We need our own above-knee prosthetic leg: a right leg to start with, socket to shoe, with a processor-controlled knee. Our clinics would keep ownership, lend the leg to the wearer for a fixed monthly fee and pay for every repair. So a technician has to be able to change the parts that wear or break with hand tools, in about an hour. Plan on 200 legs a year, at no more than about €7,000 each to build.

Wearers weigh up to 100 kg, so it has to pass ISO 10328 at level P5. The knee must brake with 100 N m anywhere from straight to 80 degrees, for stairs and sitting down, and bend at least 105 degrees. If the battery dies on a staircase, the wearer must not drop. A charge should last 36 hours. It will see -5 to 50 °C, rain and splashes, but no bathing. Keep it under 4.5 kg with liner and shoe, and the knee within 75 mm wide and 105 mm deep, moving parts included, so trousers fit over it. The first size has the knee axis 450 mm above the floor and takes a size 40 shoe.

It has to work with what our clinics stock: 30 mm shin tube, the usual four-sided pyramid (17 mm across, on a dome of 20 mm radius, gripped by M8 set screws), and locking liners with an M10 thread in the end. The prosthetist needs at least 5 degrees of tilt each way at foot, shin and socket. The wearer must get the leg off with one hand. We have a general machine shop with mills, lathes and grinders, a plaster and lamination room, and printers. Outside we use foundries, sheet metal and plastics moulders, foam and rubber firms, heat treaters, platers and board assemblers.

**Design reasoning**

**What the knee has to do without power**

The 36 hours and the 100 N m pull against each other, so I start there. A motor-driven knee averaging 10 W would need 360 Wh; a cell that fits in a shin holds about 7. The hip can swing the leg, so the knee only has to brake. A friction brake of 20 mm radius needs 100 / 0.020 = 5 kN of drag, or 17 kN of clamping at a friction of 0.3, and it wears at the clinic's expense. I choose an oil damper whose resistance is set by small valves.

The layout is a single axis with a 24 mm crank behind it, working a damper pivoted 128 mm below. With a 25 mm bore and a 10 mm rod the piston works on 412 mm². A relief valve at 150 bar limits bending force to 412 × 15 = 6.2 kN. The lever is 17.6 mm with the knee straight, 24 mm at its best and 19.3 mm at 80 degrees, so the brake gives 109, 148 and 120 N m. It then falls away: 75 N m at 100 degrees and 16 at the 120 degree stop. A longer crank would help there, but would push the damper further out behind the knee.

The rod runs out through both ends of the cylinder. A rod at one end only would displace 78.5 mm² × 39 mm = 3.1 ml each stroke, and a 12 mm reservoir would need 27 mm more travel. As it is, the reservoir only follows temperature. 27 ml of oil grows about 1.2 ml from 20 to 85 °C, and the plunger has 11 mm each way, also 1.2 ml.

Two galleries behind the barrel, with opposed check valves, separate bending from straightening. A poppet over a 2.5 mm hole would have to be held against 15 MPa × 4.9 mm² = 74 N. The oil doesn't push a rotary core with two opposite windows round; gears and seal take about 5 N mm. A return spring of 16 to 27 N mm takes up the gear play, so the motor needs 32 N mm. The 12 mm gearmotor gives 1.2 × 36 × 0.8 = 35, and 60 at stall. That is a thin continuous margin, so seal friction and gear loss must be measured before the motor is settled.

The springs also answer the dead battery. Without current, one closes the bending valve down to a 0.4 mm bleed hole and the other opens the straightening valve. I estimate the knee then sinks at some 50 to 85 degrees a second under 60 N m, as far as 80 degrees of bend. It gives way slowly and does not lock.

**Carrying 100 kg through a narrow knee**

The P5 proof load is 2,240 N. Taken 120 mm ahead of the ankle it is 269 N m. The pyramid's neck is 13.2 mm square, so 269,000 / 383 mm³ = 700 MPa. That rules out aluminium; pyramids and tube adapters are hardened 420 stainless, which yields near 1,300. The 30 mm tube with a 2 mm wall sees 269,000 / 1,155 = 233 MPa, under half of 7075's yield. A clamp collar with a 5 N m screw closes each slit adapter on the tube. The collars are 6061, because they stay under stress for years in sweat, where 7075 can crack.

The frame is 7075 milled from solid. A die casting would be cheaper per piece, but a die of perhaps €40,000 adds €200 to each of the first year's frames, and the casting alloy is much weaker. Milling also lets the side walls be 8 mm thick at the bearings while the web is only 4 mm, and 1.5 mm where the damper's foot swings. The knee shaft is hardened bearing steel, 12 mm with a 6 mm bore, in two needle bearings. At relief pressure each takes 3.1 kN from the damper, 5.1 mm outside the head, so the shaft sees 15,800 / 159 = 99 MPa. The damper turns in PTFE-lined bushes, at 3,100 / (14 × 4.4) = 50 MPa on the trunnions and 6,200 / (10 × 15) = 41 MPa in the rod eye.

The cylinder, also 7075, is honed and hard anodised. Around the tail cap its barrel is 2.5 mm thick, with a mean hoop stress of 15 × 13.5 / 2.5 = 81 MPa. It is thinnest under pressure behind the lower edge of each trunnion bush, 1 mm. Without help from the thicker metal round it, that spot would see 15 × 13.5 / 1 = 203 MPa; 7075 yields near 500, but pressure cycling must show that it lasts. The wall outside each valve's seal is only 1.1 mm, at 15 × 5.75 / 1.1 = 78 MPa. Caps and piston are turned bronze, which slides on steel and aluminium.

At full extension the head lands on a polyurethane pad. With body weight 50 mm ahead of the axis, about 50 N m, the pad takes 2 kN over 341 mm², or 5.9 MPa. The P5 proof load at the same distance would more than double that; whether the pad bears it is still to be calculated. A second pad stops the bend at 120 degrees.

**Holding the limb, meeting the floor**

The M10 liner calls for a toothed pin and a lock. A pinion with a one-way clutch draws the pin in without steps, but has more to wear. I use one sprung latch with 3.5 mm teeth on the pin. A side button frees it, and it lifts out for cleaning once the lock is out of the socket and the button's rod and the pin funnel are unscrewed. I size it for 4.5 kg at 4.5 times gravity, 200 N. The housing screws into an anchor in the socket on an M36 × 1.5 thread without a shoulder, so the prosthetist turns it to suit and clamps it.

The socket could be laminated over plaster. I sinter it in PA12 from a scan instead: a broken one is repeated from the file, without a new cast. The foot is a stiff keel of phenolic laminate, milled from plate, inside moulded foam that cushions heel and toes. An ankle joint would add mass and another wearing pair.

**Keeping leads and water apart**

One 18500 cell sits ahead of the damper, under a 7075 half tube that stands on the frame and is there to take a fall on the knee; how hard a blow it bears has yet to be calculated. The main board lies below it. All leads stay inside the shin and none crosses the knee axis. A magnet in the shaft's end tells a small board the angle. The leads pass the web through 10 × 5 mm slots with slit grommets, wide enough for the plugs. The damper's side stays open at the top and drains at the heel. Covers are sintered PA12, so they need no moulds; the front and side ones close on a bead of silicone.

**Assembly and repair**

The damper is built, filled and bled on the bench. Head and shaft go into the frame first, then the damper from behind with two trunnion pins and one rod pin. The rod pin passes 1 mm outside the frame's round cheeks, so the damper comes out without disturbing the knee bearings. To change it, a technician removes the front and calf covers, unplugs the charging port, the valve motors and the oil probe, and pulls the three pins. Tube, foot and socket part at set screws and clamps.

**Check against the brief**

- 100 N m to 80 degrees: not shown yet. The lowest is 109 with the knee straight, which is enough as long as the relief valve opens no more than 8% early; that tolerance must be specified. Deep sitting gets less.
- Bend of 105 degrees: met, 120.
- Width and depth: met, 66 mm, and 92 mm with the damper leaning furthest back.
- Knee height, tube, pyramid, liner thread: met, 450 mm, 30 mm, 17 mm on a 20 mm dome radius, and M10. Shoe: met in length, a 246 mm foot for a size 40 last of 267 mm. Tilt: met, 7 degrees in one direction, and 5 in both at once.
- Mass under 4.5 kg: to be weighed. I budgeted 3.4 kg; the pieces add up nearer 3.8.
- 36 hours: to be tested. 7.4 Wh / 0.16 W = 46 hours, if the mean draw is right. Once cold or age takes more than 22% of the capacity it misses, and needs a larger cell or a lower draw.
- ISO 10328 P5: to be tested, with the sintered socket and the laminate keel my first worries. Their stresses come first, then the ultimate load and 3 million cycles for all loaded parts.
- Dead battery: to be tested on stairs.
- -5 to 50 °C: to be tested. The oil has room up to 85 °C, but the heat of long braking must be worked out. The cell charges only from 0 to 45 °C; the clinics must say whether that will do.
- Rain and splashes: to be tested.
- One-hand release: to be tested. The latch spring needs about 7 N; a hanging leg adds friction.
- One-hour repair: not met behind the front and side covers, to be tested elsewhere. Cutting and renewing the silicone is the slow part, and a fresh bead cures for hours, so a reusable gasket must replace it.
- €7,000: not costed. Mould-free covers, a frame without a die and stock tube, bearings and seals serve it; the many close-fitted damper parts work against it.

design.py (build123d, millimetres) builds the pieces and their assembly, and ends with product, the parts list, where each made piece names the folder of its shop programs. Part 1 of 3:

FILE: design.py
"""Right above-knee prosthetic leg: socket, shuttle lock, microprocessor hydraulic knee, shin tube, foot and shoe. The toes point to -y."""
import functools
import math

from build123d import *


# ---- Stance
KNEE_Z, FLEXION = 450, 120
LOAD_Y = -7  # the load line runs ahead of the knee axis
TOE_OUT, ALIGN = 6, 7

# ---- Threads: diameter, pitch
M2_5, M3, M4, M5, M6, M8, M10 = (2.5, 0.45), (3, 0.5), (4, 0.7), (5, 0.8), (6, 1), (8, 1.25), (10, 1.5)
M6_FINE, M8_FINE, M13_FINE, M14_FINE, M16_FINE = (6, 0.5), (8, 1), (13, 0.5), (14, 1), (16, 1)
M18_FINE, M20_FINE, M24_FINE, M28_FINE, M36_FINE = (18, 1), (20, 1), (24, 1), (28, 1), (36, 1.5)
LEAD, BREAK, BOND = 0.5, 0.3, 0.1  # lead-in chamfer, broken edge, play of a bonded seat
SCREW_HOLE, SCREW_RECESS, SCREW_FLOOR, SCREW_DEPTH, SPACER_T = 2.9, 5.4, 2, 5.5, 1.5  # for the M2.5 screws of covers and boards
COVER_WALL, COVER_GAP = 2, 0.3

# ---- Prosthetic pyramid and receiver; heights from the centre of the dome
DOME_R, DOME_D, DOME_SEAT = 20, 32, 10.5
PYRAMID_W, PYRAMID_D, PYRAMID_TOP, PYRAMID_ANGLE, PYRAMID_ROOT_R = 17, 20, 28.5, 14, 3.2
PYRAMID_NECK = math.sqrt(DOME_R ** 2 - (PYRAMID_D / 2) ** 2)
PYRAMID_WAIST = PYRAMID_W / 2 - (PYRAMID_TOP - PYRAMID_NECK) * math.tan(math.radians(PYRAMID_ANGLE))
STUD_L, STUD_DEPTH, SPIGOT_D, SPIGOT_L, BOLT_DEPTH = 9.5, 10.5, 18, 10, 14.5
BASE_D, BASE_BACK, BASE_T, BASE_RIM = 62, 22, 6, 2.5  # the foot pyramid's base plate, longer toward the toes
DOWEL_D, DOWEL_L, DOWEL_Y, DOWEL_IN = 3, 8, 12, 3
SHIM_T, CROSS_PIN_D, CROSS_PIN_L, CROSS_PIN_DEPTH, STUD_SLOT_W, STUD_SLOT_DEPTH = 0.5, 4, 28, 8, 4.1, 3.5
RIM_Z, CEILING_Z, CAVITY_W, CAVITY_R, GRIP_Z, SET_SCREW_L = 13, 30.5, 24.4, 8, 24.5, 12

# ---- Shin: 30 mm modular tube; adapter heights from the centre of the dome
TUBE_D, TUBE_WALL, CLAMP_PLAY, SLIT_W = 30, 2, 0.05, 2.5
ADAPTER_D, ADAPTER_CROWN, ADAPTER_WAIST_D, ADAPTER_SLEEVE_D, TUBE_STOP, SLIT_END, ADAPTER_END = 38, 25, 34, 32.5, 33.5, 41, 62
COLLAR_D, COLLAR_H = 38.5, 14
LUG_W, LUG_OUT, LUG_BLEND, PINCH_OUT, PINCH_HOLE, PINCH_SEAT = 25, 6.5, 16, 1.5, 5.5, 9.5  # of all three clamps; the lug's end and the screw stand so far outside the ring

# ---- Knee skin, from the knee axis. Rows: z, half width at the crease, greatest half width, front, back, y of the crease
KNEE_ROWS = [(-180, 17, 18, -18, 18, -5), (-160, 22, 23, -26, 32, -8), (-135, 26, 27, -34, 40, -15), (-105, 26, 29, -40, 42, -25), (-75, 25, 30, -42, 43, -32),
             (-45, 25, 30, -42, 43, -32), (-15, 25, 30, -42, 43, -32), (8, 25, 30, -41, 43, -32), (24, 24, 30, -37, 43, -30)]
FRAME_TOP, FRAME_BOTTOM, FRAME_BACK, HEEL_Z, CHEEK_R, SCALLOP = 23, KNEE_ROWS[0][0], 10, -168, 18, (-20, -46)
SHIELD_EDGE = [(5, 30), (12, 0), (17, -30), (21, -60), (22, -85), (21, -110), (19, -128), (13, -148), (0, -168)]
SHIELD_PROUD, SHIELD_SEAT, SHIELD_TIP_R, SHIELD_BROW_R, SHIELD_ROOM = 2.5, -34.5, 4, 3.5, (-147, -58)
PANEL_EDGE, PANEL_R, PANEL_H = [(15, -80), (11, -30)], 7, 1
CAP_SEAT, CAP_H, CAP_R = 28, 5, 8
CAP_EDGE = [(-27, 20), (16, 15), (16, -18), (-16, -122), (-27, -60)]
CAP_CROWN = [(0, 0), (2, 0.5), (4, 2.5), (CAP_H, 5)]  # height, inset
CAP_SCREWS = [(-16, 13), (-12, -72)]
CALF_TOP = [(FRAME_BACK, -62), (26, -74), (50, -120)]
CALF_SCREWS = [(side * x, z) for x, z in ((24.5, -88), (22.6, -143)) for side in (1, -1)]
PORT_Z, PORT_SEAT, PORT_D, PORT_FLANGE_D, PORT_L, WEEP_D = -124, 39.5, 10, 14, 4, 6  # charging port and drain

# ---- Inside the frame
CHANNEL_W, CHANNEL_FLOOR, CHANNEL_KINK, CHANNEL_END, CHANNEL_END_W, CORNER_R, SMALL_CORNER_R = 40, -17, -141, -163, 26, 6.5, 3.2
BRIDGE_TOP, BRIDGE_BOTTOM, BRIDGE_BACK, KNEECAP_Y = 9.5, -0.5, -19, -31.5
LEDGE_Y, LEDGE_TOP, LEDGE_END = -14.5, -8, -33
BAY_W, BAY_END, POCKET_FLOOR, POCKET_TOP = 19.6, -60, -21, -52
SWING_W, SWING_ENDS, SWING_FLOOR = 15, (-150, -118), -19.5
GROOVE_W, GROOVE_H, GROOVE_AT, LEAD_HOLE_AT = 14, 30, (-4, -27), (-7, -38)
FLANK_POCKET, FLANK_FLOOR = [(-17, -13), (-17, -66), (-3, -66), (8, -30), (8, -13)], 23  # under the side caps
WAY_L, WAY_W, GROMMET_WALL, GROMMET_L, GROMMET_LIP = 10, 5, 1, 4.3, 0.7  # each cable way passes a six-pole JST SH plug, 7 x 2.8, beside the other leads
WAYS = [(side * x, z, turn) for x, z, turn in ((13.5, -58, 0), (11.3, -133, 90)) for side in (1, -1)]
FLUTE_D, FLUTE_Z, FLUTE_L = 4, -100, 12  # takes the charger's lead past the damper
SOUND_AT, SOUND_D, MESH_D, MESH_T = (16, -86), 3, 7, 0.3  # lets the sounder be heard and the closed board pocket breathe
SHIELD_SCREWS = [(0, SHIELD_SEAT, 3), (0, POCKET_FLOOR, -154)]
CELL_D, CELL_H, CELL_Z = 18.6, 53, -29  # protected 18500
PAD_W, PAD_H, PAD_T, PAD_SQUEEZE = 14, 42, 1.5, 0.5
CELL_Y = POCKET_FLOOR - PAD_T + PAD_SQUEEZE - CELL_D / 2
GUARD_D, GUARD_WALL, GUARD_GAP, GUARD_SEAT_R, STRIP_W, STRIP_T = 22, 1.5, 0.7, 2.1, 5, 1
GUARD_Y = CELL_Y - CELL_D / 2 - GUARD_GAP - GUARD_WALL + GUARD_D / 2
STOP_W, STOP_L, STOP_T, STOP_Y, STOP_SUNK, STOP_PLAY = 35, 10, 3, -25.5, 1.5, 0.2  # both stops are polyurethane of 90 Shore A, sunk by half in the frame
BUFFER_W, BUFFER_L, BUFFER_R, BUFFER_Z = 37, 16, 5, -22
BOARD_W, BOARD_H, BOARD_T, BOARD_R, BOARD_Z = 33, 64, 1, 2.5, -95
BOARD_HOLES = [(x, y) for y in (19, -19) for x in (-11.5, 11.5)]
SENSOR_W, SENSOR_H, SENSOR_T, SENSOR_AT, SENSOR_HOLES, SENSOR_ROOM = 25, 26, 0.8, (-5, -5), [(-14, 4), (-14, -6)], 4
SENSOR_LEAD_Z, VIBRATOR_X, VIBRATOR_Z = -15.5, -14, -45
GAUGE_Z, GAUGE_Y, GAUGE_W, GAUGE_L, GAUGE_T = -152, (-11, 5), 6, 8, 0.8

# ---- Knee head and pivot
HEAD_W, HEAD_TOP, HUB_R, NOSE_Y, NOSE_R, THROAT_Y = 37.8, 21, 13, -30.5, 5.5, -17.5
NOSE_W, NOSE_BACK = 35, -20
CRANK, CRANK_ANGLE, CRANK_R, CRANK_TIP_R, FORK_W, FORK_FLOOR, PIN_SCREW_X = 24, 35, 8, 2, 15.6, 9.5, 12
PIVOT_Y, PIVOT_Z = CRANK * math.cos(math.radians(CRANK_ANGLE)), CRANK * math.sin(math.radians(CRANK_ANGLE))
CRANK_SLANT = FLEXION - 90  # of the crank's underside, which lands flat on the flexion buffer
SHAFT_D, SHAFT_L, SHAFT_BORE, SHAFT_FLAT, SHAFT_FLAT_L, SHAFT_PLAY, SHAFT_SCREW_ANGLE = 12, 55, 6, 5.5, 10, 0.01, -70
BEARING_D, BEARING_W, BEARING_PRESS, THRUST_D, THRUST_T = 16, 8, 0.03, 24, 1
CUP_D, CUP_L, MAGNET_D, MAGNET_T, MAGNET_PROUD = 8, 5, 6, 2.5, 0.5
PIN_D, PIN_L, PIN_FLAT, PIN_FLAT_L, PIN_SCREW_L = 10, 32.6, 4.4, 5.6, 8
PIN_GROOVE_X, PIN_GROOVE_D, PIN_GROOVE_W, PIN_RING_T = 16.5, 10.4, 1.1, 1  # DIN 472, 10 mm

# ---- Damper, from the trunnion axis
TRUNNION_Z, TRUNNION_D, TRUNNION_FLOOR, TRUNNION_SEAT, TRUNNION_HEAD_D, TRUNNION_HEAD_H = -128, 14, 14.5, 26.5, 20, 2
TRUNNION_AF, TRUNNION_KEY_DEPTH, TRUNNION_BUSH_D, TRUNNION_BUSH_L, LOBE_R, LOBE_BLEND = 8, 6, 16, 5, 12.5, 9
DAMPER_L = math.hypot(PIVOT_Y, PIVOT_Z - TRUNNION_Z)
DAMPER_TILT = math.degrees(math.atan2(PIVOT_Y, PIVOT_Z - TRUNNION_Z))
STROKE = DAMPER_L - (Vector(PIVOT_Y, PIVOT_Z).rotate(Axis.Z, -FLEXION) - Vector(0, TRUNNION_Z)).length
BORE_D, BARREL_D, ROD_D, ROD_PLAY, RUN, PRESS = 25, 32, 10, 0.08, 0.04, 0.03  # the rod's chrome takes up half of its play
BARREL_BOTTOM, OIL_BOTTOM, OIL_TOP, BARREL_TOP = -15.5, -6.5, 73, 87
BOSS_W, BOSS_T, BOSS_TOP, BOSS_BLEND, BOSS_R = 39, 20, 11, 10.5, 9
BLOCK_W, BLOCK_FRONT, BLOCK_BACK, BLOCK_R, BLOCK_BOTTOM = 37, 11, 31, 11, -1
TAIL_CAP_D, TAIL_CAP_H, TOWER_D, TOWER_TOP, ROD_SEAL_IN, WIPER_D, WIPER_H = 27, 5.5, 18.5, 20.5, 3.5, 14, 3
END_CAP_D, END_CAP_SEAL_Z, END_CAP_STUD_L, END_CAP_DEPTH, END_CAP_FLANGE_D, END_CAP_TOP = 26, 75.3, 5.5, 7, 30.5, 88.5
CAP_SPANNER, MOUNT_SPANNER = (20, 3, 3), (9.4, 1.2, 1.5)  # two holes for a pin spanner: distance, diameter, depth
RING_GROOVE_D, RING_GROOVE_W, RING_T = 28.4, 1.3, 1.2  # DIN 472, 27 mm
# O-ring grooves for cords of 2, 1.5 and 1 mm: width, depth
GLAND, MIDDLE_GLAND, SMALL_GLAND, RAMP_ANGLE = (2.7, 1.7), (2, 1.25), (1.4, 0.85), 30
ROD_GLAND_D, ROD_GLAND_W, ROD_SEAL_H = 14, 3.6, 3.2  # for a U-cup 10 x 14
PISTON_GLAND_D, PISTON_GLAND_W, GLIDE_RING_T = 20, 2.2, 1  # ISO 7425-1, for a bore of 25
PISTON_TOP, PISTON_H, PISTON_HUB_H, PISTON_HUB_D = 69, 6.5, 8.5, 19
TAIL_END, ROD_STUD_L, EYE_STUD_L, KEY_AF, KEY_DEPTH = 6, 17, 8.5, 5, 3.5
EYE_D, EYE_W, EYE_L, EYE_TAPER, BUSH_D = 17, 15, 15, 10, 12
VALVE_X, VALVE_Y, OIL_PORTS, OIL_PORT_D, OIL_PORT_MOUTH, BALL_D = 11.5, 21, (22.5, 71), 2.9, 31.7, 3
PORT_TURN = math.degrees(math.atan2(VALVE_X, VALVE_Y))
OIL_BAR = 150  # the relief valve's setting
CHECK_D, CHECK_L, CHECK_TOP, FILL_DEPTH, FILL_RING_T = 8, 10.6, 52, 6.2, 1
SLEEVE_D, SLEEVE_TOP, SLEEVE_SHOULDER, SKIRT_END, SKIRT_SEAT_D, CHAMBER_D, CHAMBER_TOP, BYPASS_D = 9, 28, 16.7, 4.5, 11.5, 9.4, 14.5, 7.6
CORE_D, CORE_PLAY, CORE_SEAT, CORE_TOP, CORE_HOLLOW_D, CORE_FLOOR, CORE_WASHER_T, WINDOW_D = 6, 0.03, 17.5, 26, 3.5, 18.5, 0.5, 2.5
STEM_D, STEM_END, STEM_FLAT = 2, 10.2, 0.7
METER_W, METER_OFFSET, METER_ARC, BLEED_D, BLEED_ANGLE = 0.5, 0.8, 75, 0.4, 138  # angles from the core's window
VALVE_RANGE, VALVE_SHUT = 120, 105  # from wide open
DRAIN_D, DRAIN_ROOT_D = 0.8, 5.5
DRAIN_Z = CORE_FLOOR + DRAIN_D / 2 + 0.1
COUPLER_D, COUPLER_Z, COUPLER_STEP, COUPLER_TOP, ARM_W, ARM_L, ARM_T, NOTCH_TOP = 6, 4.8, 8.5, 14.2, 2.4, 5.4, 1.2, 6.4
RETURN_WIRE, RETURN_R, RETURN_TURNS, RETURN_BEND_R, RETURN_LEG, RETURN_PRELOAD, LEG_HOLE_D = 0.6, 3.9, 10, 1, 1.1, 180, 0.7
MOUNT_D, MOUNT_PILOT_L, MOUNT_DEPTH, PILOT_PLAY = 13.5, 1.5, 6.5, 0.02
MOTOR_D, MOTOR_L, ENCODER_L, MOTOR_BOSS_D, MOTOR_BOSS_L, MOTOR_NOSE_L, MOTOR_SHAFT_D, MOTOR_FLAT = 12, 26, 4, 6.5, 1.5, 5, 3, 1
RESERVOIR_Y, RESERVOIR_D, RESERVOIR_FLOOR, SUMP_D, SUMP_FLOOR, FEED_AT = 22.5, 12, 32, 8, 28.5, (21.5, 31.5)
PLUNGER_Z, PLUNGER_L, PLUNGER_TAIL, PLUNGER_TAIL_D, VENT_PLUG_L, VENT_AF, MEMBRANE_D = 43, 7, 21, 6, 5, 4, 10
RELIEF_L, RELIEF_PORT_Z, PROBE_Y, PROBE_D, PROBE_L = 9, 16.5, 25, 2, 6
# Springs: outside diameter, wire, active coils, free length, fitted length
EXTENSION_SPRING = (23.5, 2, 9, 112, PISTON_TOP - PISTON_H - OIL_BOTTOM)
RESERVOIR_SPRING = (11, 1.2, 11.5, 56, BARREL_TOP - VENT_PLUG_L - PLUNGER_Z - PLUNGER_L)

# ---- Shuttle lock; heights from the centre of the dome
LOCK_D, LOCK_CROWN, LOCK_SHOULDER, LOCK_TOP, ANCHOR_Z, ANCHOR_PINCH_Z, SOCKET_Z = 42, 28, 52, 67, 53.5, 59.5, 62
RELEASE_Y, RELEASE_Z, RELEASE_TRAVEL = -4, 42, 2
GUIDE_SEAT, GUIDE_D, GUIDE_L, GUIDE_AF, GUIDE_BORE, GUIDE_STUD_L, GUIDE_THREAD = 20, 11, 8.5, 10, 5.4, 5.8, (8, 0.75)
PUSH_D, PUSH_SHANK_D, PUSH_STUD_L, BUTTON_D, BUTTON_L, BUTTON_GRIP, BUTTON_END = 8, 4.8, 5, 12, 6, 4, 48
LATCH_FLOOR, LATCH_H, LATCH_W, LATCH_R, LATCH_BACK, LATCH_END, LATCH_PLAY = 37, 17, 16, 3.2, -11, 14, 0.1
LATCH_HOLE_X, LATCH_HOLE_D, LATCH_RELIEF_D, LIP_Z, LIP_T, SPRING_HOLE_D, SPRING_HOLE_END = 2, 10, 12, 51.5, 1, 5.5, -5.5
LATCH_SPRING = (5, 0.5, 5, 12, SPRING_HOLE_END + LATCH_END)
ANCHOR_TOP, ANCHOR_FLANGE_D, ANCHOR_FLANGE_H, ANCHOR_DEPTH, BEDDING = 82, 60, 5, 17, 0.25
ANCHOR_SCREWS = [Vector(25.5, 0).rotate(Axis.Z, 90 + 60 * k) for k in range(1, 6)]
ANCHOR_SCREW_L, ANCHOR_PILOT_D, ANCHOR_HOLE, ANCHOR_RECESS, ANCHOR_RECESS_H = 9.5, 2.3, 3.2, 6, 2.6
FUNNEL_D, FUNNEL_TOP, FUNNEL_MOUTH, FUNNEL_H, FUNNEL_BORE, FUNNEL_AF, FUNNEL_STUD_L, ROOF_D = 34, 81, 32, 9, 8.4, 30, 8, 22
LINER_PIN_D, TOOTH_ROOT_D, TOOTH_PITCH, TOOTH_LAND, PIN_FLANGE_D, PIN_FLANGE_H, PIN_FLANGE_AF, PIN_STUD_L = 8, 5.6, 3.5, 1.5, 18, 3, 16, 8
TOOTH_TOPS = [LIP_Z - LATCH_PLAY + k * TOOTH_PITCH for k in range(-4, 1)]

# ---- Socket, from SOCKET_Z. Rows: z, x from, x to, y from, y to
SOCKET_ROWS = [(3, -26, 26, -26, 26), (11, -35, 35, -35, 35), (22, -45, 45, -45, 45), (36, -56, 56, -57, 56), (54, -65, 66, -65, 66),
               (80, -71, 73, -71, 73), (120, -74, 80, -74, 79), (180, -74, 86, -74, 84), (222, -74, 89, -74, 88), (250, -81, 96, -81, 96)]
# The room for the limb: a thick end, a flared brim, and behind it a shelf for the seat bone
LIMB_ROWS = [(20, -31, 31, -31, 31), (27, -40, 40, -36, 40), (39, -51, 51, -44, 51), (56, -61, 62, -54, 62), (80, -67, 69, -66, 69),
             (120, -70, 76, -70, 75), (180, -70, 82, -70, 80), (222, -70, 85, -70, 80), (238, -71, 86, -71, 81), (250, -73, 88, -73, 87), (258, -77, 92, -77, 97)]
BRIM_FALL, BRIM_BLEND, BRIM_R, SOCKET_EDGE_R = 0.28, (120, 222), 3, 2  # the brim falls from the hip to the crotch
VALVE_AT, VALVE_TURN, VALVE_DIP = (6, -62.5, 48), 5, 22
VALVE_D, VALVE_RIM_D, VALVE_HEAD_H, VALVE_SEAT_H, VALVE_SEAL_D, VALVE_SEAL_H = 26, 30, 2.5, 6, 23, 1.2
DUCKBILL_D, DUCKBILL_L, DUCKBILL_FLANGE_D, DUCKBILL_FLANGE_T = 4, 5, 6, 1
LINER_WALL, LINER_FLOOR, LINER_PLAY = 3, 11, 0.3

# ---- Foot, from the floor under the tube. Rows: z, x from, x to, toe, heel, how much wider the forefoot is
FOOT_ROWS = [(20, -35, 35, -182, 52, 0.2), (24, -38, 38, -188, 56, 0.2), (32, -39, 39, -187, 58, 0.2), (42, -38, 38, -168, 58, 0.18), (52, -37, 37, -132, 57, 0.14),
             (64, -35, 35, -98, 56, 0.08), (78, -33, 33, -69, 53, 0), (92, -31, 31, -49, 50, 0), (108, -29, 29, -37, 45, 0)]
FOOT_SOLE, FOOT_TOP, FOOT_FULL = FOOT_ROWS[0][0], FOOT_ROWS[-1][0], 2.5
CUFF_ROWS = [(120, -26, 26, -31, 36, 0), (132, -22, 22, -25, 25, 0), (144, -20, 20, -20, 20, 0)]
KEEL_W, KEEL_WEB, KEEL_R, KEEL_TOP, BOLT_SEAT, BOLT_WAY_D, FOOT_WASHER_T = 40, 12, 8.5, FOOT_TOP - BASE_T, 78, 29, 4
KEEL_EDGE = [(32, KEEL_TOP), (32, 72), (-26, 52), (-80, 27), (-140, 26), (-140, 35), (-90, 49), (-52, 74), (-32, 88), (-32, KEEL_TOP)]
KEEL_POCKET = [((-78, 42), 6.5), ((-33, 67), 10)]  # centre and radius of each end
SHELL_TOP, SHELL_WAY_D = 100, 28.4  # the foam shrinks back from the keel's top and into the bolt's way
SOCK_T, UPPER_T, TONGUE_T, TONGUE_W = 1, 5, 8, 40
SOLE_ROWS = [(0, -41, 41, -190, 62, 0.2), (8, -45, 45, -198, 67, 0.2), (18, -46, 46, -199, 67, 0.2), (27, -46, 46, -197, 66, 0.2)]
SHOE_COLLAR = [(-70, 104), (-35, 102), (0, 92), (30, 95), (70, 105)]
SOCK_FOLDS, SHOE_PADDING = [(110, 0.15, 3, 5), (125, 0.25, 3.5, 5), (140, 0, 1.5, 4)], [(90, 0, 3, 7)]  # ridges: z, rise toward the heel, height, half width
LACE_HEIGHTS, LACE_D, LACE_W = (57, 64, 72, 81, 91), 4, 50
BOW_LOOPS, BOW_W = [(-30, -4), (24, 32)], 22  # reach and droop of each loop

# ---- Heights of the three domes' centres
ANKLE_CENTRE = FOOT_TOP - DOME_SEAT
SHIN_CENTRE = KNEE_Z + FRAME_BOTTOM - SHIM_T + DOME_SEAT
SOCKET_CENTRE = KNEE_Z + HEAD_TOP + SHIM_T - DOME_SEAT
TUBE_L = SHIN_CENTRE - ANKLE_CENTRE - 2 * TUBE_STOP

X, Y, Z = Vector(1, 0, 0), Vector(0, 1, 0), Vector(0, 0, 1)
ON_BASE = (Align.CENTER, Align.CENTER, Align.MIN)
THROUGH = 120


# ---------------------------------------------------------------- Shared features
def half_section(*points):
    """Half section of a turned piece through (radius, z); a third number is the radius of an arc that ends there."""
    with BuildSketch(Plane.XZ) as section:
        with BuildLine():
            for start, end in zip(points, points[1:] + points[:1]):
                if len(end) == 3:
                    RadiusArc(start[:2], end[:2], end[2])
                else:
                    Line(start[:2], end)
        make_face()
    return section.sketch


def ring_section(bore, outside, low, high, edge=BREAK):
    """Half section of a ring or pin with both outer edges chamfered."""
    r = outside / 2
    return half_section((bore / 2, low), (r - edge, low), (r, low + edge), (r, high - edge), (r - edge, high), (bore / 2, high))


def stud(thread, shoulder, tip, pitches=2):
    """Outline of a threaded end from its shoulder to its tip: a relief of so many pitches, thread and chamfer."""
    r, pitch, way = thread[0] / 2, thread[1], math.copysign(1, tip - shoulder)
    depth, relief = 0.7 * pitch, shoulder + way * pitches * pitch
    return [(r - depth, shoulder), (r - depth, relief), (r, relief), (r, tip - way * depth), (r - depth, tip)]


def gland(r, root, z, width=GLAND[0]):
    """Outline of a groove about z, going up."""
    return [(r, z - width / 2), (root, z - width / 2), (root, z + width / 2), (r, z + width / 2)]


def hole(at, along, d, depth, lead=0):
    """A flat-bottomed hole in the piece being built, with a lead-in at its mouth."""
    with Locations(Plane(at, z_dir=along)):
        Cylinder(d / 2, depth, align=ON_BASE, mode=Mode.SUBTRACT)
        if lead:
            Cone(d / 2 + lead, d / 2 - lead, 2 * lead, align=ON_BASE, mode=Mode.SUBTRACT)


def seal_ramp(at, wide, narrow, along=-Z):
    """The cone that leads an O-ring from a wide bore into a narrow one."""
    with Locations(Plane(at, z_dir=along)):
        Cone(wide / 2, narrow / 2, (wide - narrow) / 2 / math.tan(math.radians(RAMP_ANGLE)), align=ON_BASE, mode=Mode.SUBTRACT)


def tap_drill(thread):
    return round(thread[0] - thread[1] + 0.001, 2 if thread[0] < 3 else 1)


def drill_depth(thread, depth):
    return depth + 2 * thread[1]


def tapped(at, along, thread, depth):
    """A tapped hole, and the room under the tap."""
    hole(at, along, thread[0], depth)
    hole(at, along, tap_drill(thread), drill_depth(thread, depth))


def key_socket(at, along, across, depth):
    """A broached hexagon socket on its pilot hole."""
    hole(at, along, across, depth + 1)
    with BuildSketch(Plane(at, x_dir=X, z_dir=along), mode=Mode.PRIVATE) as hexagon:
        RegularPolygon(across / 2, 6, major_radius=False)
    extrude(hexagon.sketch, depth, mode=Mode.SUBTRACT)


def spanner_holes(z, along, distance, d, depth):
    for side in (1, -1):
        hole((side * distance / 2, 0, z), along, d, depth)


def clamp_sketch(d, play=0):
    """The ring of a clamp and its lug. The wide blends spare the lug's root a notch: the screw's seat is cut in them, outside the ring."""
    with BuildSketch() as outline:
        Circle(d / 2)
        Rectangle(LUG_W, d / 2 + LUG_OUT, align=(Align.CENTER, Align.MIN))
        fillet(outline.vertices().group_by(Axis.Y)[-1], 1)
        fillet(outline.vertices().filter_by_position(Axis.Y, 1, d / 2), LUG_BLEND)
        if play:
            offset(amount=play)
    return outline.sketch


def pinch_seat(d, z):
    return Vector(LUG_W / 2, d / 2 + PINCH_OUT, z)


def pinch(seat):
    """The slit of a clamp and the holes of its screw."""
    Box(SLIT_W, THROUGH, THROUGH, align=(Align.CENTER, Align.MIN, Align.MIN), mode=Mode.SUBTRACT)
    hole(seat, X, PINCH_SEAT, LUG_W)
    hole(seat, -X, PINCH_HOLE, LUG_W / 2)
    hole(seat, -X, M5[0], 2 * LUG_W)


def front_plane(y):
    """For sketches in (x, z); they extrude forward."""
    return Plane.XZ.offset(-y)


def even(rows, count):
    """Rows at even steps, on curves that pass through the given ones and never overshoot them."""
    steps = [math.hypot(b[0] - a[0], max(abs(v - u) for u, v in zip(a[1:5], b[1:5]))) for a, b in zip(rows, rows[1:])]
    rates = [[(v - u) / h for u, v in zip(a, b)] for a, b, h in zip(rows, rows[1:], steps)]
    slopes = [rates[0], *([2 * p * q / (p + q) if p * q > 0 else 0 for p, q in zip(a, b)] for a, b in zip(rates, rates[1:])), rates[-1]]
    out = []
    for i in range(count):
        s, k = i * sum(steps) / (count - 1), 0
        while k < len(steps) - 1 and s > steps[k]:
            s, k = s - steps[k], k + 1
        t, h = s / steps[k], steps[k]
        out.append([(1 + 2 * t) * (1 - t) ** 2 * a + t * (1 - t) ** 2 * h * p + t * t * (3 - 2 * t) * b + t * t * (t - 1) * h * q
                    for a, b, p, q in zip(rows[k], rows[k + 1], slopes[k], slopes[k + 1])])
    return out


def oval(z, x0, x1, y0, y1, egg=0, full=2, fall=0, ridges=()):
    """A section: an ellipse, squarer as full rises over 2, wider in front by egg, falling toward +x, and swollen where it crosses a ridge."""
    points = []
    for k in range(20):
        c, s = math.cos(math.radians(144 + 18 * k)), math.sin(math.radians(144 + 18 * k))
        r = (abs(c) ** full + abs(s) ** full) ** (-1 / full)
        x = (x0 + x1) / 2 + (x1 - x0) / 2 * r * c * (1 - egg * r * s)
        y = (y0 + y1) / 2 + (y1 - y0) / 2 * r * s
        swell = sum(height * math.exp(-((z - level - rise * y) / width) ** 2) for level, rise, height, width in ridges)
        points.append(Vector(x + swell * c, y + swell * s, z - fall * x))
    return Wire([Edge.make_spline(points, periodic=True, parameters=list(range(21)))])


def sculpted(rows, full=2, ridges=()):
    return Solid.make_loft([oval(*row, full=full, ridges=ridges) for row in even(rows, 64 if ridges else 24)])


def grown(rows, by):
    """The rows of a skin that lies so much further out."""
    out = []
    for k, (z, x0, x1, y0, y1, *rest) in enumerate(rows):
        below, above = rows[max(k - 1, 0)], rows[min(k + 1, len(rows) - 1)]
        slope = math.atan2(above[3] - below[3], above[0] - below[0])
        side = by * math.cos(math.atan2(above[1] - below[1], above[0] - below[0]))
        out.append((z + by * math.sin(slope), x0 - side, x1 + side, y0 - by * math.cos(slope), y1 + side, *rest))
    return out


def opened(rows):
    """The same rows run on past the top, for the room inside a shell."""
    return [*rows, (rows[-1][0] + 10, *rows[-1][1:])]


def above(solid, z):
    return solid.split(Plane.XY.offset(z), Keep.TOP)


# ---------------------------------------------------------------- Socket and lock
VALVE_OUT = (-Y).rotate(Axis.X, VALVE_DIP).rotate(Axis.Z, VALVE_TURN)
VALVE_PLANE = Plane(VALVE_AT, x_dir=X.rotate(Axis.Z, VALVE_TURN), z_dir=VALVE_OUT)
ANCHOR_SEAT = ANCHOR_TOP - ANCHOR_FLANGE_H
ROOF_Z = LATCH_FLOOR + LATCH_H + LATCH_PLAY
ANCHOR_PINCH, COLLAR_PINCH = pinch_seat(LOCK_D, ANCHOR_PINCH_Z), pinch_seat(COLLAR_D, COLLAR_H / 2)


def thigh(rows):
    """A loft whose sections tilt by degrees into the plane of the brim."""
    low, high = BRIM_BLEND
    shares = [(row, min(max((row[0] - low) / (high - low), 0), 1)) for row in even(rows, 28)]
    return Solid.make_loft([oval(*row, fall=BRIM_FALL * t * t * (3 - 2 * t)) for row, t in shares])


def make_socket():
    floor = ANCHOR_TOP - SOCKET_Z
    with BuildPart() as socket:
        add(thigh(SOCKET_ROWS))
        fillet(socket.faces().sort_by(Axis.Z)[0].edges(), SOCKET_EDGE_R)
        add(thigh(LIMB_ROWS), mode=Mode.SUBTRACT)
        fillet(socket.faces().filter_by(GeomType.PLANE).sort_by(Axis.Z)[-1].edges(), BRIM_R)
        hole(VALVE_PLANE.offset(VALVE_SEAT_H).origin, -VALVE_OUT, VALVE_RIM_D, 4 * VALVE_SEAT_H)
        extrude(clamp_sketch(LOCK_D, BEDDING), floor, mode=Mode.SUBTRACT)
        hole((0, 0, floor), -Z, ANCHOR_FLANGE_D + 2 * BEDDING, ANCHOR_FLANGE_H)
        for at in ANCHOR_SCREWS:
            hole(at + Z * floor, -Z, ANCHOR_PILOT_D, ANCHOR_RECESS_H + ANCHOR_SCREW_L + 1)
    return socket.part


def make_valve_seat():
    r, recess, bore, low = VALVE_RIM_D / 2 - 0.1, VALVE_D / 2, M20_FINE[0] / 2, -VALVE_SEAT_H
    with BuildPart() as seat:
        revolve(half_section((bore, low), (r - LEAD, low), (r, low + LEAD), (r, VALVE_HEAD_H - LEAD), (r - LEAD, VALVE_HEAD_H), (recess, VALVE_HEAD_H), (recess, 0),
                             (VALVE_SEAL_D / 2, 0), (VALVE_SEAL_D / 2, -VALVE_SEAL_H), (bore, -VALVE_SEAL_H)), Axis.Z)
    return seat.part


def make_valve_plug():
    # The air that the limb drives out leaves through a duckbill valve and the key socket; the liner's end then seals the anchor's bore
    r = VALVE_D / 2 - 0.3
    with BuildPart() as plug:
        revolve(half_section((0, VALVE_HEAD_H), (r - 1, VALVE_HEAD_H), (r, VALVE_HEAD_H - 1), (r, 0), *stud(M20_FINE, 0, -VALVE_SEAT_H), (0, -VALVE_SEAT_H)), Axis.Z)
        key_socket((0, 0, VALVE_HEAD_H), -Z, KEY_AF, KEY_DEPTH)
        hole((0, 0, -VALVE_SEAT_H), Z, DUCKBILL_D, VALVE_SEAT_H)
        hole((0, 0, -VALVE_SEAT_H), Z, DUCKBILL_FLANGE_D - 0.2, DUCKBILL_FLANGE_T)
    return plug.part


def make_socket_anchor():
    # M36 x 1.5, the thread of prosthetic lamination anchors. It meets no shoulder: the lock is turned to suit the wearer, half a turn either way, and the pinch screw clamps the thread.
    # It is bedded in epoxy with the lock in and the screw snug; its lug keys it in the socket, and five screws hold its flange down
    with BuildPart() as anchor:
        extrude(Plane.XY.offset(ANCHOR_Z) * clamp_sketch(LOCK_D), ANCHOR_SEAT - ANCHOR_Z)
        with Locations((0, 0, ANCHOR_SEAT)):
            Cylinder(ANCHOR_FLANGE_D / 2, ANCHOR_FLANGE_H, align=ON_BASE)
        hole((0, 0, ANCHOR_Z), Z, M36_FINE[0], ANCHOR_DEPTH)
        hole((0, 0, ANCHOR_Z), Z, tap_drill(M36_FINE), ANCHOR_TOP)
        pinch(ANCHOR_PINCH)
        for at in ANCHOR_SCREWS:
            hole(at + Z * ANCHOR_TOP, -Z, ANCHOR_HOLE, ANCHOR_FLANGE_H)
            hole(at + Z * ANCHOR_TOP, -Z, ANCHOR_RECESS, ANCHOR_RECESS_H)
    return anchor.part


def make_pin_funnel():
    # It leads the liner's pin in. It seats on the housing's end, so that its tip is a roof 0.1 over the latch however the lock is turned
    r, bore, roof, end = FUNNEL_D / 2, FUNNEL_BORE / 2, ROOF_D / 2, LOCK_TOP - FUNNEL_STUD_L
    with BuildPart() as funnel:
        revolve(half_section((bore, FUNNEL_TOP - FUNNEL_H), (FUNNEL_MOUTH / 2, FUNNEL_TOP), (r - BREAK, FUNNEL_TOP), (r, FUNNEL_TOP - BREAK), (r, LOCK_TOP),
                             *stud(M24_FINE, LOCK_TOP, end), (roof, end), (roof, ROOF_Z + BREAK), (roof - BREAK, ROOF_Z), (bore, ROOF_Z)), Axis.Z)
        with Locations(*[(0, side * (FUNNEL_AF + FUNNEL_D) / 2, LOCK_TOP) for side in (1, -1)]):  # spanner flats
            Box(FUNNEL_D, FUNNEL_D, FUNNEL_H, align=ON_BASE, mode=Mode.SUBTRACT)
    return funnel.part


def set_screw_planes():
    """At the tips of a receiver's four set screws, facing outward."""
    tip = Vector(PYRAMID_W / 2 - (PYRAMID_TOP - GRIP_Z) * math.tan(math.radians(PYRAMID_ANGLE)), 0, GRIP_Z)
    out = X.rotate(Axis.Y, PYRAMID_ANGLE)
    return [Plane(tip.rotate(Axis.Z, turn), z_dir=out.rotate(Axis.Z, turn)) for turn in (0, 90, 180, 270)]


def receiver_outline(d, crown):
    """From the ceiling of a receiver over its hollow seat and rim to the crown of the cone that the screws enter squarely."""
    mouth, rim = CAVITY_W / 2 - 1, d / 2 - (crown - RIM_Z) * math.tan(math.radians(PYRAMID_ANGLE))
    return [(mouth, CEILING_Z), (mouth, math.sqrt(DOME_R ** 2 - mouth ** 2)), (math.sqrt(DOME_R ** 2 - RIM_Z ** 2), RIM_Z, DOME_R), (rim, RIM_Z), (d / 2, crown)]


def cavity_sketch():
    with BuildSketch() as cavity:
        RectangleRounded(CAVITY_W, CAVITY_W, CAVITY_R)
    return cavity.sketch


def receiver_holes(ceiling):
    extrude(cavity_sketch(), ceiling, mode=Mode.SUBTRACT)
    for plane in set_screw_planes():
        hole(plane.origin, plane.z_dir, M8[0], 2 * SET_SCREW_L)


def latch_sketch(back, play=0):
    with BuildSketch() as outline:
        with Locations(((back + LATCH_END) / 2, 0)):
            RectangleRounded(LATCH_END - back, LATCH_W + 2 * play, LATCH_R)
    return outline.sketch


def make_lock_housing():
    # With the pinch screw slack it unscrews from the socket; with the funnel off, the latch lifts out for cleaning
    r, pin_way = LOCK_D / 2, LINER_PIN_D / 2 + 1
    with BuildPart() as housing:
        revolve(half_section((pin_way, CEILING_Z), *receiver_outline(LOCK_D, LOCK_CROWN), (r, LOCK_SHOULDER - LEAD), (r - LEAD, LOCK_SHOULDER),
                             *stud(M36_FINE, LOCK_SHOULDER, LOCK_TOP), (pin_way, LOCK_TOP)), Axis.Z)
        receiver_holes(CEILING_Z)
        hole((0, 0, LOCK_TOP), -Z, M24_FINE[0], FUNNEL_STUD_L + 2)
        hole((0, 0, LOCK_TOP), -Z, tap_drill(M24_FINE), LOCK_TOP - ROOF_Z + LEAD)
        extrude(Plane.XY.offset(LATCH_FLOOR) * latch_sketch(-LATCH_END, LATCH_PLAY), LOCK_TOP, mode=Mode.SUBTRACT)
        hole((GUIDE_SEAT, RELEASE_Y, RELEASE_Z), X, GUIDE_D + 1, GUIDE_L)
        hole((GUIDE_SEAT, RELEASE_Y, RELEASE_Z), -X, GUIDE_THREAD[0], GUIDE_SEAT - LATCH_END + LATCH_R)
    return housing.part


def make_lock_latch():
    # The liner pin's nose slides down the countersink; its teeth catch under the lip
    top = LATCH_FLOOR + LATCH_H
    with BuildPart() as latch:
        extrude(Plane.XY.offset(LATCH_FLOOR) * latch_sketch(LATCH_BACK), LATCH_H)
        hole((LATCH_HOLE_X, 0, top), -Z, LATCH_HOLE_D, LATCH_H, top - LIP_Z - LIP_T)
        hole((LATCH_HOLE_X, 0, LATCH_FLOOR), Z, LATCH_RELIEF_D, LIP_Z - LATCH_FLOOR)
        hole((LATCH_BACK, 0, RELEASE_Z), X, SPRING_HOLE_D, SPRING_HOLE_END - LATCH_BACK)
        tapped((LATCH_END, RELEASE_Y, RELEASE_Z), -X, M4, PUSH_STUD_L + 1.2)
    return latch.part


def make_release_guide():
    r, bore = GUIDE_D / 2, GUIDE_BORE / 2
    with BuildPart() as guide:
        revolve(half_section((bore, GUIDE_L), (r - LEAD, GUIDE_L), (r, GUIDE_L - LEAD), (r, 0), *stud(GUIDE_THREAD, 0, -GUIDE_STUD_L), (bore, -GUIDE_STUD_L)), Axis.Z)
        Box(THROUGH, GUIDE_AF, THROUGH, mode=Mode.INTERSECT)  # spanner flats
    return guide.part


def make_release_rod():
    r, shank = PUSH_D / 2, PUSH_SHANK_D / 2
    shoulder, end = GUIDE_SEAT + GUIDE_L + RELEASE_TRAVEL - LATCH_END, BUTTON_END - BUTTON_L + BUTTON_GRIP - LATCH_END
    with BuildPart() as rod:
        revolve(half_section((0, end), (r - LEAD, end), (r, end - LEAD), (r, shoulder), (shank, shoulder), (shank, 0), *stud(M4, 0, -PUSH_STUD_L), (0, -PUSH_STUD_L)), Axis.Z)
    return rod.part


def make_release_button():
    with BuildPart() as button:
        revolve(ring_section(0, BUTTON_D, 0, BUTTON_L, LEAD), Axis.Z)
        hole((0, 0, 0), Z, PUSH_D + BOND, BUTTON_GRIP)
    return button.part


def make_liner_pin():
    # M10, the thread of locking liners. Every tooth passes the latch: the first catches 14 mm from home
    r, root, flange, shoulder = LINER_PIN_D / 2, TOOTH_ROOT_D / 2, PIN_FLANGE_D / 2, ANCHOR_TOP - PIN_FLANGE_H
    first = TOOTH_TOPS[0]
    teeth = [corner for z in TOOTH_TOPS for corner in ((r, z), (root, z), (root, z + TOOTH_LAND), (r, z + TOOTH_LAND + r - root))]
    with BuildPart() as pin:
        revolve(half_section((0, first - 3), (r - 2, first - 3), (r, first - 1), *teeth, (r, shoulder), (flange, shoulder), (flange, ANCHOR_TOP),
                             *stud(M10, ANCHOR_TOP, ANCHOR_TOP + PIN_STUD_L), (0, ANCHOR_TOP + PIN_STUD_L)), Axis.Z)
        Box(THROUGH, PIN_FLANGE_AF, 2 * THROUGH, mode=Mode.INTERSECT)
    return pin.part


# ---------------------------------------------------------------- Pyramids and shin
def flank_sketch():
    """What is milled from one side of a pyramid, in (x, z): the flank, and a round root that spares the neck a notch."""
    top, out = PYRAMID_TOP + 2 * PYRAMID_ROOT_R, DOME_D / 2
    with BuildSketch() as flank:
        Polygon((PYRAMID_WAIST, PYRAMID_NECK), (out, PYRAMID_NECK), (out, top), (PYRAMID_WAIST + (top - PYRAMID_NECK) * math.tan(math.radians(PYRAMID_ANGLE)), top), align=None)
        fillet(flank.vertices().sort_by(Axis.X)[0], PYRAMID_ROOT_R)
    return flank.sketch


def pyramid(*underside):
    """Dome and four-sided pyramid on the given underside, in the piece being built."""
    r = DOME_D / 2
    revolve(half_section((0, PYRAMID_TOP), (PYRAMID_D / 2 - LEAD, PYRAMID_TOP), (PYRAMID_D / 2, PYRAMID_TOP - LEAD), (PYRAMID_D / 2, PYRAMID_NECK),
                         (r, math.sqrt(DOME_R ** 2 - r ** 2), DOME_R), (r, DOME_SEAT), *underside), Axis.Z)
    for turn in (0, 90, 180, 270):
        extrude((Plane.XZ * flank_sketch()).rotate(Axis.Z, turn), r, both=True, mode=Mode.SUBTRACT)


def stud_slot_sketch():
    with BuildSketch() as slot:
        Rectangle(DOME_D, STUD_SLOT_W)
    return slot.sketch


def make_knee_pyramid():
    # It is screwed tight on a shim that brings its slot in line with the cross pin, which then keeps it square to the knee.
    end = DOME_SEAT - STUD_L
    with BuildPart() as piece:
        pyramid(*stud(M18_FINE, DOME_SEAT, end), (0, end))
        extrude(Plane.XY.offset(end) * stud_slot_sketch(), STUD_SLOT_DEPTH, mode=Mode.SUBTRACT)
    return piece.part


def make_timing_shim():
    # Picked from 0.3 to 0.8 thick and lapped at fitting: 0.01 mm turns the pyramid by 3.6 degrees. One thickness is drawn
    return washer(M18_FINE[0] + 0.3, DOME_D, SHIM_T)


def base_sketch():
    """The sides and the back of the base plate; its front stays round."""
    with BuildSketch() as outline:
        with Locations((0, BASE_BACK)):
            Rectangle(KEEL_W, BASE_D, align=(Align.CENTER, Align.MAX))
    return outline.sketch


def make_foot_pyramid():
    # Its bolt is drawn to 20 kN (40 N m), which keeps the base plate down on the keel through toe-off
    r, plate, seat = SPIGOT_D / 2 - 0.05, BASE_D / 2, DOME_SEAT - BASE_T
    end = seat - SPIGOT_L
    with BuildPart() as piece:
        pyramid((plate, seat + BASE_RIM), (plate, seat), (r + LEAD, seat), (r, seat - LEAD, -LEAD), (r, end + LEAD), (r - LEAD, end), (0, end))
        extrude(base_sketch(), THROUGH, both=True, mode=Mode.INTERSECT)
        tapped((0, 0, end), Z, M10, BOLT_DEPTH)
        hole((0, DOWEL_Y, seat), Z, DOWEL_D + 0.1, DOWEL_IN + BREAK)
    return piece.part


def make_tube_adapter():
    r, waist, sleeve, bore, step = ADAPTER_D / 2, ADAPTER_WAIST_D / 2, ADAPTER_SLEEVE_D / 2, (TUBE_D + CLAMP_PLAY) / 2, ADAPTER_END - COLLAR_H
    mouth = receiver_outline(ADAPTER_D, ADAPTER_CROWN)[1:]
    with BuildPart() as adapter:
        revolve(half_section(*mouth, (r, ADAPTER_CROWN + 2), (waist, TUBE_STOP - 2), (waist, step), (sleeve, step), (sleeve, ADAPTER_END - BREAK), (sleeve - BREAK, ADAPTER_END),
                             (bore + BREAK, ADAPTER_END), (bore, ADAPTER_END - BREAK), (bore, TUBE_STOP), (mouth[0][0], TUBE_STOP)), Axis.Z)
        receiver_holes(TUBE_STOP)
        with BuildSketch(Plane.XZ):
            SlotCenterPoint((0, ADAPTER_END), (0, SLIT_END), SLIT_W)
        extrude(amount=-r, mode=Mode.SUBTRACT)
    return adapter.part


def make_clamp_collar():
    # 5 kN on the screw (5 N m) gives 120 MPa in the ring and 210 in the blends; 6061 does not crack under lasting stress in sweat or salt.
    with BuildPart() as collar:
        extrude(clamp_sketch(COLLAR_D), COLLAR_H)
        hole((0, 0, 0), Z, ADAPTER_SLEEVE_D + CLAMP_PLAY, COLLAR_H)
        pinch(COLLAR_PINCH)
    return collar.part


def make_shin_tube():
    with BuildPart() as tube:
        revolve(ring_section(TUBE_D - 2 * TUBE_WALL, TUBE_D, 0, TUBE_L, LEAD), Axis.Z)
    return tube.part


# ---------------------------------------------------------------- Knee frame and covers
def knee_section(z, crease_x, half, front, back, crease_y):
    """A keeled shin, a crease at each side of it, nearly flat flanks and a full calf."""
    edges = [Edge.make_bezier((-crease_x, crease_y, z), (0, 2 * front - crease_y, z), (crease_x, crease_y, z))]
    for side in (1, -1):
        edges.append(Edge.make_bezier((side * crease_x, crease_y, z), (side * half, crease_y / 2, z), (side * half, 0, z)))
        edges.append(Edge.make_bezier((side * half, 0, z), (side * half, 0.75 * back, z), (side * 0.75 * half, back, z), (0, back, z)))
    return Wire(edges)


@functools.cache
def knee_skin(wall=0):
    rows = [(z, crease_x - wall, half - wall, front + wall, back - wall, crease_y) for z, crease_x, half, front, back, crease_y in KNEE_ROWS]
    return Solid.make_loft([knee_section(*row) for row in even(rows, 12)])


def lobe_sketch(play=0):
    """The back of a side wall swells round the trunnion pin"""
    with BuildSketch() as lobe:
        Circle(LOBE_R + play)
        Rectangle(2 * FRAME_BACK, 3 * LOBE_R)
        fillet(lobe.vertices().filter_by(lambda corner: 1 < abs(corner.Y) < LOBE_R), LOBE_BLEND - play)
    return Pos(0, TRUNNION_Z) * lobe.sketch


def frame_side_sketch():
    """The frame from the side: kneecap, round cheek, the scallop behind the knee, the seat of the calf cover and the heel."""
    with BuildSketch() as side:
        with BuildLine():
            Polyline((0, CHEEK_R), (KNEECAP_Y, FRAME_TOP), (-50, FRAME_TOP), (-50, FRAME_BOTTOM - 1), (50, FRAME_BOTTOM - 1), (50, HEEL_Z), (FRAME_BACK, HEEL_Z),
                     (FRAME_BACK, SCALLOP[1]), (CHEEK_R, SCALLOP[0]), (CHEEK_R, 0))
            RadiusArc((0, CHEEK_R), (CHEEK_R, 0), CHEEK_R)
        make_face()
        fillet(side.vertices().filter_by_position(Axis.Y, SCALLOP[1], SCALLOP[0]), 40)
        add(lobe_sketch())
    return side.sketch


def channel_sketch(top):
    half = [(CHANNEL_END_W / 2, CHANNEL_END), (CHANNEL_W / 2, CHANNEL_KINK), (CHANNEL_W / 2, top)]
    with BuildSketch() as channel:
        Polygon(*half, *[(-x, z) for x, z in reversed(half)], align=None)
        fillet(channel.vertices(), CORNER_R)
    return channel.sketch


def pocket_sketch(width, low, high, radius=CORNER_R):
    with BuildSketch() as pocket:
        with Locations((0, (low + high) / 2)):
            RectangleRounded(width, high - low, radius)
    return pocket.sketch


def shield_sketch(inset=0, low=FRAME_BOTTOM, high=None):
    """The leaf outline of the front cover, or the part of it between two heights."""
    with BuildSketch() as leaf:
        with BuildLine():
            Spline(*SHIELD_EDGE)
            Spline(*[(-x, z) for x, z in SHIELD_EDGE])
            Line(SHIELD_EDGE[0], (-SHIELD_EDGE[0][0], SHIELD_EDGE[0][1]))
        make_face()
        if inset:
            offset(amount=-inset, kind=Kind.INTERSECTION)
        fillet(leaf.vertices().sort_by(Axis.Y)[0], SHIELD_TIP_R)
        if high is not None:
            with Locations((0, (low + high) / 2)):
                Rectangle(THROUGH, high - low, mode=Mode.INTERSECT)
            fillet(leaf.vertices().group_by(Axis.Y)[-1], SHIELD_TIP_R)
    return leaf.sketch


def stop_sketch(play=0):
    return pocket_sketch(STOP_W + 2 * play, STOP_Y - STOP_L / 2 - play, STOP_Y + STOP_L / 2 + play, SMALL_CORNER_R)


def buffer_sketch(play=0):
    return pocket_sketch(BUFFER_W + 2 * play, BUFFER_Z - BUFFER_L / 2 - play, BUFFER_Z + BUFFER_L / 2 + play, BUFFER_R + play)


def rear_pockets():
    """What is milled from behind, with the y of each floor: ledge, damper channel, bridge, the damper's swing and the buffer's seat. None breaks through the web"""
    top = FRAME_TOP + 2 * CORNER_R
    return [(channel_sketch(top), LEDGE_Y), (channel_sketch(LEDGE_END), CHANNEL_FLOOR), (pocket_sketch(CHANNEL_W, LEDGE_TOP, top), BRIDGE_BACK),
            (pocket_sketch(SWING_W, *SWING_ENDS), SWING_FLOOR), (buffer_sketch(STOP_PLAY), LEDGE_Y - STOP_SUNK)]

def top_pockets():
    """What is milled from above, with the z of each floor: the room for the nose and the seat of the extension stop"""
    return [(pocket_sketch(CHANNEL_W, KNEECAP_Y, LEDGE_Y, SMALL_CORNER_R), BRIDGE_TOP), (stop_sketch(STOP_PLAY), BRIDGE_TOP - STOP_SUNK)]


def bay_sketch():
    """The cell's bay, open to the front"""
    return pocket_sketch(BAY_W, BAY_END, BRIDGE_BOTTOM, SMALL_CORNER_R)


def guard_seat_sketch():
    """The two ledges that the cell's guard stands on"""
    return pocket_sketch(GUARD_D + 2 * BOND, BAY_END, BRIDGE_BOTTOM, GUARD_SEAT_R)


def flank_pocket_sketch():
    with BuildSketch() as pocket:
        Polygon(*FLANK_POCKET, align=None)
        fillet(pocket.vertices(), SMALL_CORNER_R)
    return pocket.sketch


def way_sketch(grow=0):
    with BuildSketch() as way:
        SlotOverall(WAY_L + 2 * grow, WAY_W + 2 * grow)
    return way.sketch


def way_planes():
    """At the mouths of the cable ways, facing out of the frame: four in the web, one in the inner side wall."""
    return [*(Plane((x, POCKET_FLOOR, z), x_dir=X.rotate(Axis.Y, turn), z_dir=-Y) for x, z, turn in WAYS), Plane((FLANK_FLOOR, *LEAD_HOLE_AT), x_dir=Z, z_dir=X)]


def groove_sketch():
    with BuildSketch() as groove:
        with Locations(GROOVE_AT):
            RectangleRounded(GROOVE_W, GROOVE_H, 3.5)
    return groove.sketch


def make_knee_frame():
    with BuildPart() as frame:
        add(knee_skin())
        extrude(Plane.YZ * frame_side_sketch(), THROUGH, both=True, mode=Mode.INTERSECT)
        for sketch, floor in rear_pockets():
            extrude(front_plane(floor) * sketch, THROUGH, dir=Y, mode=Mode.SUBTRACT)
        for sketch, floor in top_pockets():
            extrude(Plane.XY.offset(floor) * sketch, FRAME_TOP, mode=Mode.SUBTRACT)
        extrude(front_plane(SHIELD_SEAT) * shield_sketch(), THROUGH, dir=-Y, mode=Mode.SUBTRACT)
        extrude(front_plane(POCKET_FLOOR) * shield_sketch(high=POCKET_TOP), THROUGH, dir=-Y, mode=Mode.SUBTRACT)
        extrude(front_plane(POCKET_FLOOR) * bay_sketch(), THROUGH, dir=-Y, mode=Mode.SUBTRACT)
        extrude(front_plane(GUARD_Y) * guard_seat_sketch(), THROUGH, dir=-Y, mode=Mode.SUBTRACT)
        for side in (1, -1):
            seat = side * CAP_SEAT
            extrude(Plane.YZ.offset(seat) * cap_sketch(-COVER_GAP), CAP_H, dir=X * side, mode=Mode.SUBTRACT)
            hole((seat, 0, 0), X * -side, BEARING_D - BEARING_PRESS, CAP_SEAT, LEAD)
            hole((side * TRUNNION_SEAT, 0, TRUNNION_Z), X * side, TRUNNION_HEAD_D + 0.5, CAP_H)
            hole((side * TRUNNION_SEAT, 0, TRUNNION_Z), X * -side, M16_FINE[0], TRUNNION_SEAT)
            extrude(Plane.YZ.offset(side * FLANK_FLOOR) * flank_pocket_sketch(), CAP_SEAT, dir=X * side, mode=Mode.SUBTRACT)
            for at in CAP_SCREWS + (SENSOR_HOLES if side > 0 else []):
                hole((seat, *at), X * -side, M2_5[0], CAP_SEAT - CHANNEL_W / 2 + 1)
        for plane in way_planes():
            extrude(plane * way_sketch(), POCKET_FLOOR - CHANNEL_FLOOR, mode=Mode.SUBTRACT)
        hole((SOUND_AT[0], POCKET_FLOOR, SOUND_AT[1]), Y, SOUND_D, CHANNEL_FLOOR - POCKET_FLOOR)
        hole((-CHANNEL_W / 2, FRAME_BACK, FLUTE_Z), -Y, FLUTE_D, FLUTE_L)
        for at in SHIELD_SCREWS + [(x, POCKET_FLOOR, BOARD_Z + z) for x, z in BOARD_HOLES]:
            tapped(at, Y, M2_5, SCREW_DEPTH)
        tapped((0, 0, FRAME_BOTTOM), Z, M18_FINE, STUD_DEPTH)
        hole((CROSS_PIN_L / 2 + LEAD, 0, FRAME_BOTTOM + CROSS_PIN_DEPTH), -X, CROSS_PIN_D - 0.02, THROUGH)
        for x, z in CALF_SCREWS:
            tapped((x, FRAME_BACK, z), -Y, M2_5, SCREW_DEPTH)
    return frame.part


def make_front_cover():
    outside = Pos(Y=-SHIELD_PROUD) * knee_skin()
    with BuildPart() as room:
        extrude(front_plane(0) * shield_sketch(COVER_GAP + COVER_WALL, *SHIELD_ROOM), THROUGH, dir=-Y)
        add(Pos(Y=COVER_WALL) * outside, mode=Mode.INTERSECT)
    with BuildPart() as panel:
        with BuildSketch(front_plane(SHIELD_SEAT - 1)) as outline:
            Polygon(*PANEL_EDGE, *[(-x, z) for x, z in reversed(PANEL_EDGE)], align=None)
            fillet(outline.vertices(), PANEL_R)
        extrude(amount=THROUGH)
        add(Pos(Y=-PANEL_H) * outside, mode=Mode.INTERSECT)
    with BuildPart() as cover:
        extrude(front_plane(POCKET_FLOOR) * shield_sketch(COVER_GAP), THROUGH, dir=-Y)
        add(outside, mode=Mode.INTERSECT)
        fillet(cover.faces().sort_by(Axis.Z)[-1].edges().sort_by(Axis.Y)[0], SHIELD_BROW_R)
        add(panel.part)
        with Locations((0, SHIELD_SEAT, SHIELD_ROOM[1] - SHIELD_TIP_R - 1)):
            Box(THROUGH, THROUGH, THROUGH, align=(Align.CENTER, Align.MIN, Align.MIN), mode=Mode.SUBTRACT)
        add(room.part, mode=Mode.SUBTRACT)
        hole((0, GUARD_Y, CELL_Z - CELL_H / 2 - COVER_GAP), Z, GUARD_D + BOND, CELL_H + 2 * COVER_GAP)
        for x, y, z in SHIELD_SCREWS:
            hole((x, y, z), -Y, SCREW_HOLE, SCREW_FLOOR)
            hole((x, y - SCREW_FLOOR, z), -Y, SCREW_RECESS, THROUGH)
    return cover.part


def cap_sketch(inset=0):
    with BuildSketch() as outline:
        Polygon(*reversed(CAP_EDGE), align=None)
        fillet(outline.vertices().sort_by_distance(CAP_EDGE[1])[0], 2 * CAP_R)
        fillet([outline.vertices().sort_by_distance(corner)[0] for corner in CAP_EDGE[2::2]], 6 * CAP_R)
        fillet([outline.vertices().sort_by_distance(corner)[0] for corner in CAP_EDGE[::3]], CAP_R)
        if inset:
            offset(amount=-inset)
    return outline.sketch


def side_cap():
    """The cap on the +x cheek, in the piece being built."""
    loft([Plane.YZ.offset(height) * cap_sketch(inset) for height, inset in CAP_CROWN])
    with BuildSketch(Plane.YZ, mode=Mode.PRIVATE) as room:
        with Locations(SENSOR_AT):
            RectangleRounded(SENSOR_W + 2, SENSOR_H + 2, 2)
        add(groove_sketch())
    extrude(room.sketch, SENSOR_ROOM, mode=Mode.SUBTRACT)
    for at in CAP_SCREWS:
        hole((0, *at), X, SCREW_HOLE, SCREW_FLOOR)
        hole((SCREW_FLOOR, *at), X, SCREW_RECESS, CAP_H)


def make_inner_side_cap():
    with BuildPart() as cap:
        side_cap()
    return cap.part


def make_outer_side_cap():
    with BuildPart() as cap:
        side_cap()
        mirror(about=Plane.YZ, mode=Mode.REPLACE)
    return cap.part


def make_calf_cover():
    with BuildPart() as room:
        add(knee_skin(COVER_WALL))
        for x, z in CALF_SCREWS:
            hole((x, 0, z), Y, SCREW_RECESS + 3, THROUGH)
        hole((0, PORT_SEAT - PORT_L + 1, PORT_Z), Y, PORT_FLANGE_D + 3, THROUGH)
    with BuildPart() as cover:
        with BuildSketch(Plane.YZ):
            with BuildLine():
                ThreePointArc(*CALF_TOP)
                Polyline(CALF_TOP[-1], (CALF_TOP[-1][0], HEEL_Z + COVER_GAP), (FRAME_BACK, HEEL_Z + COVER_GAP), CALF_TOP[0])
            make_face()
        extrude(amount=THROUGH, both=True)
        add(knee_skin(), mode=Mode.INTERSECT)
        add(room.part, mode=Mode.SUBTRACT)
        extrude(Plane.YZ * lobe_sketch(COVER_GAP), THROUGH, both=True, mode=Mode.SUBTRACT)
        for x, z in CALF_SCREWS:
            hole((x, FRAME_BACK, z), Y, SCREW_HOLE, SCREW_FLOOR)
            hole((x, FRAME_BACK + SCREW_FLOOR, z), Y, SCREW_RECESS, THROUGH)
        hole((0, PORT_SEAT, PORT_Z), -Y, PORT_D + 0.3, PORT_L)
        hole((0, PORT_SEAT, PORT_Z), Y, PORT_FLANGE_D + 0.6, PORT_L)
        hole((0, 0, HEEL_Z), Y, WEEP_D, THROUGH)
    return cover.part


def make_extension_stop():
    with BuildPart() as stop:
        extrude(stop_sketch(), STOP_T)
    return stop.part


def make_flexion_buffer():
    with BuildPart() as buffer:
        extrude(buffer_sketch(), STOP_T)
    return buffer.part


def make_cell_pad():
    with BuildPart() as pad:
        with BuildSketch():
            RectangleRounded(PAD_W, PAD_H, 3)
        extrude(amount=PAD_T)
    return pad.part


def make_cell_guard():
    # Half a tube, bonded in the front cover. It arches over the cell with a gap and stands on the frame, which so takes a fall on the knee
    with BuildPart() as guard:
        Cylinder(GUARD_D / 2, CELL_H, align=ON_BASE)
        Hole(GUARD_D / 2 - GUARD_WALL)
        split(bisect_by=Plane.XZ)
    return guard.part


def make_guard_pad():
    with BuildPart() as pad:  # it presses the cell onto the pad behind it
        with BuildSketch():
            RectangleRounded(STRIP_W, PAD_H, 1)
        extrude(amount=STRIP_T)
    return pad.part


def make_main_board():
    with BuildPart() as board:
        with BuildSketch():
            RectangleRounded(BOARD_W, BOARD_H, BOARD_R)
            with Locations(*BOARD_HOLES):
                Circle(2.7 / 2, mode=Mode.SUBTRACT)
        extrude(amount=BOARD_T)
    return board.part


def make_angle_board():
    with BuildPart() as board:  # its origin lies on the knee axis and its parts face the magnet, so its x runs forward
        with BuildSketch():
            with Locations((-SENSOR_AT[0], SENSOR_AT[1])):
                RectangleRounded(SENSOR_W, SENSOR_H, 1)
            with Locations(*[(-y, z) for y, z in SENSOR_HOLES]):
                Circle(2.7 / 2, mode=Mode.SUBTRACT)
        extrude(amount=SENSOR_T)
    return board.part


# ---------------------------------------------------------------- Knee head and pivot
UNDER_CRANK, UNDER_HUB = Y.rotate(Axis.X, CRANK_SLANT - 90), Y.rotate(Axis.X, SHAFT_SCREW_ANGLE)
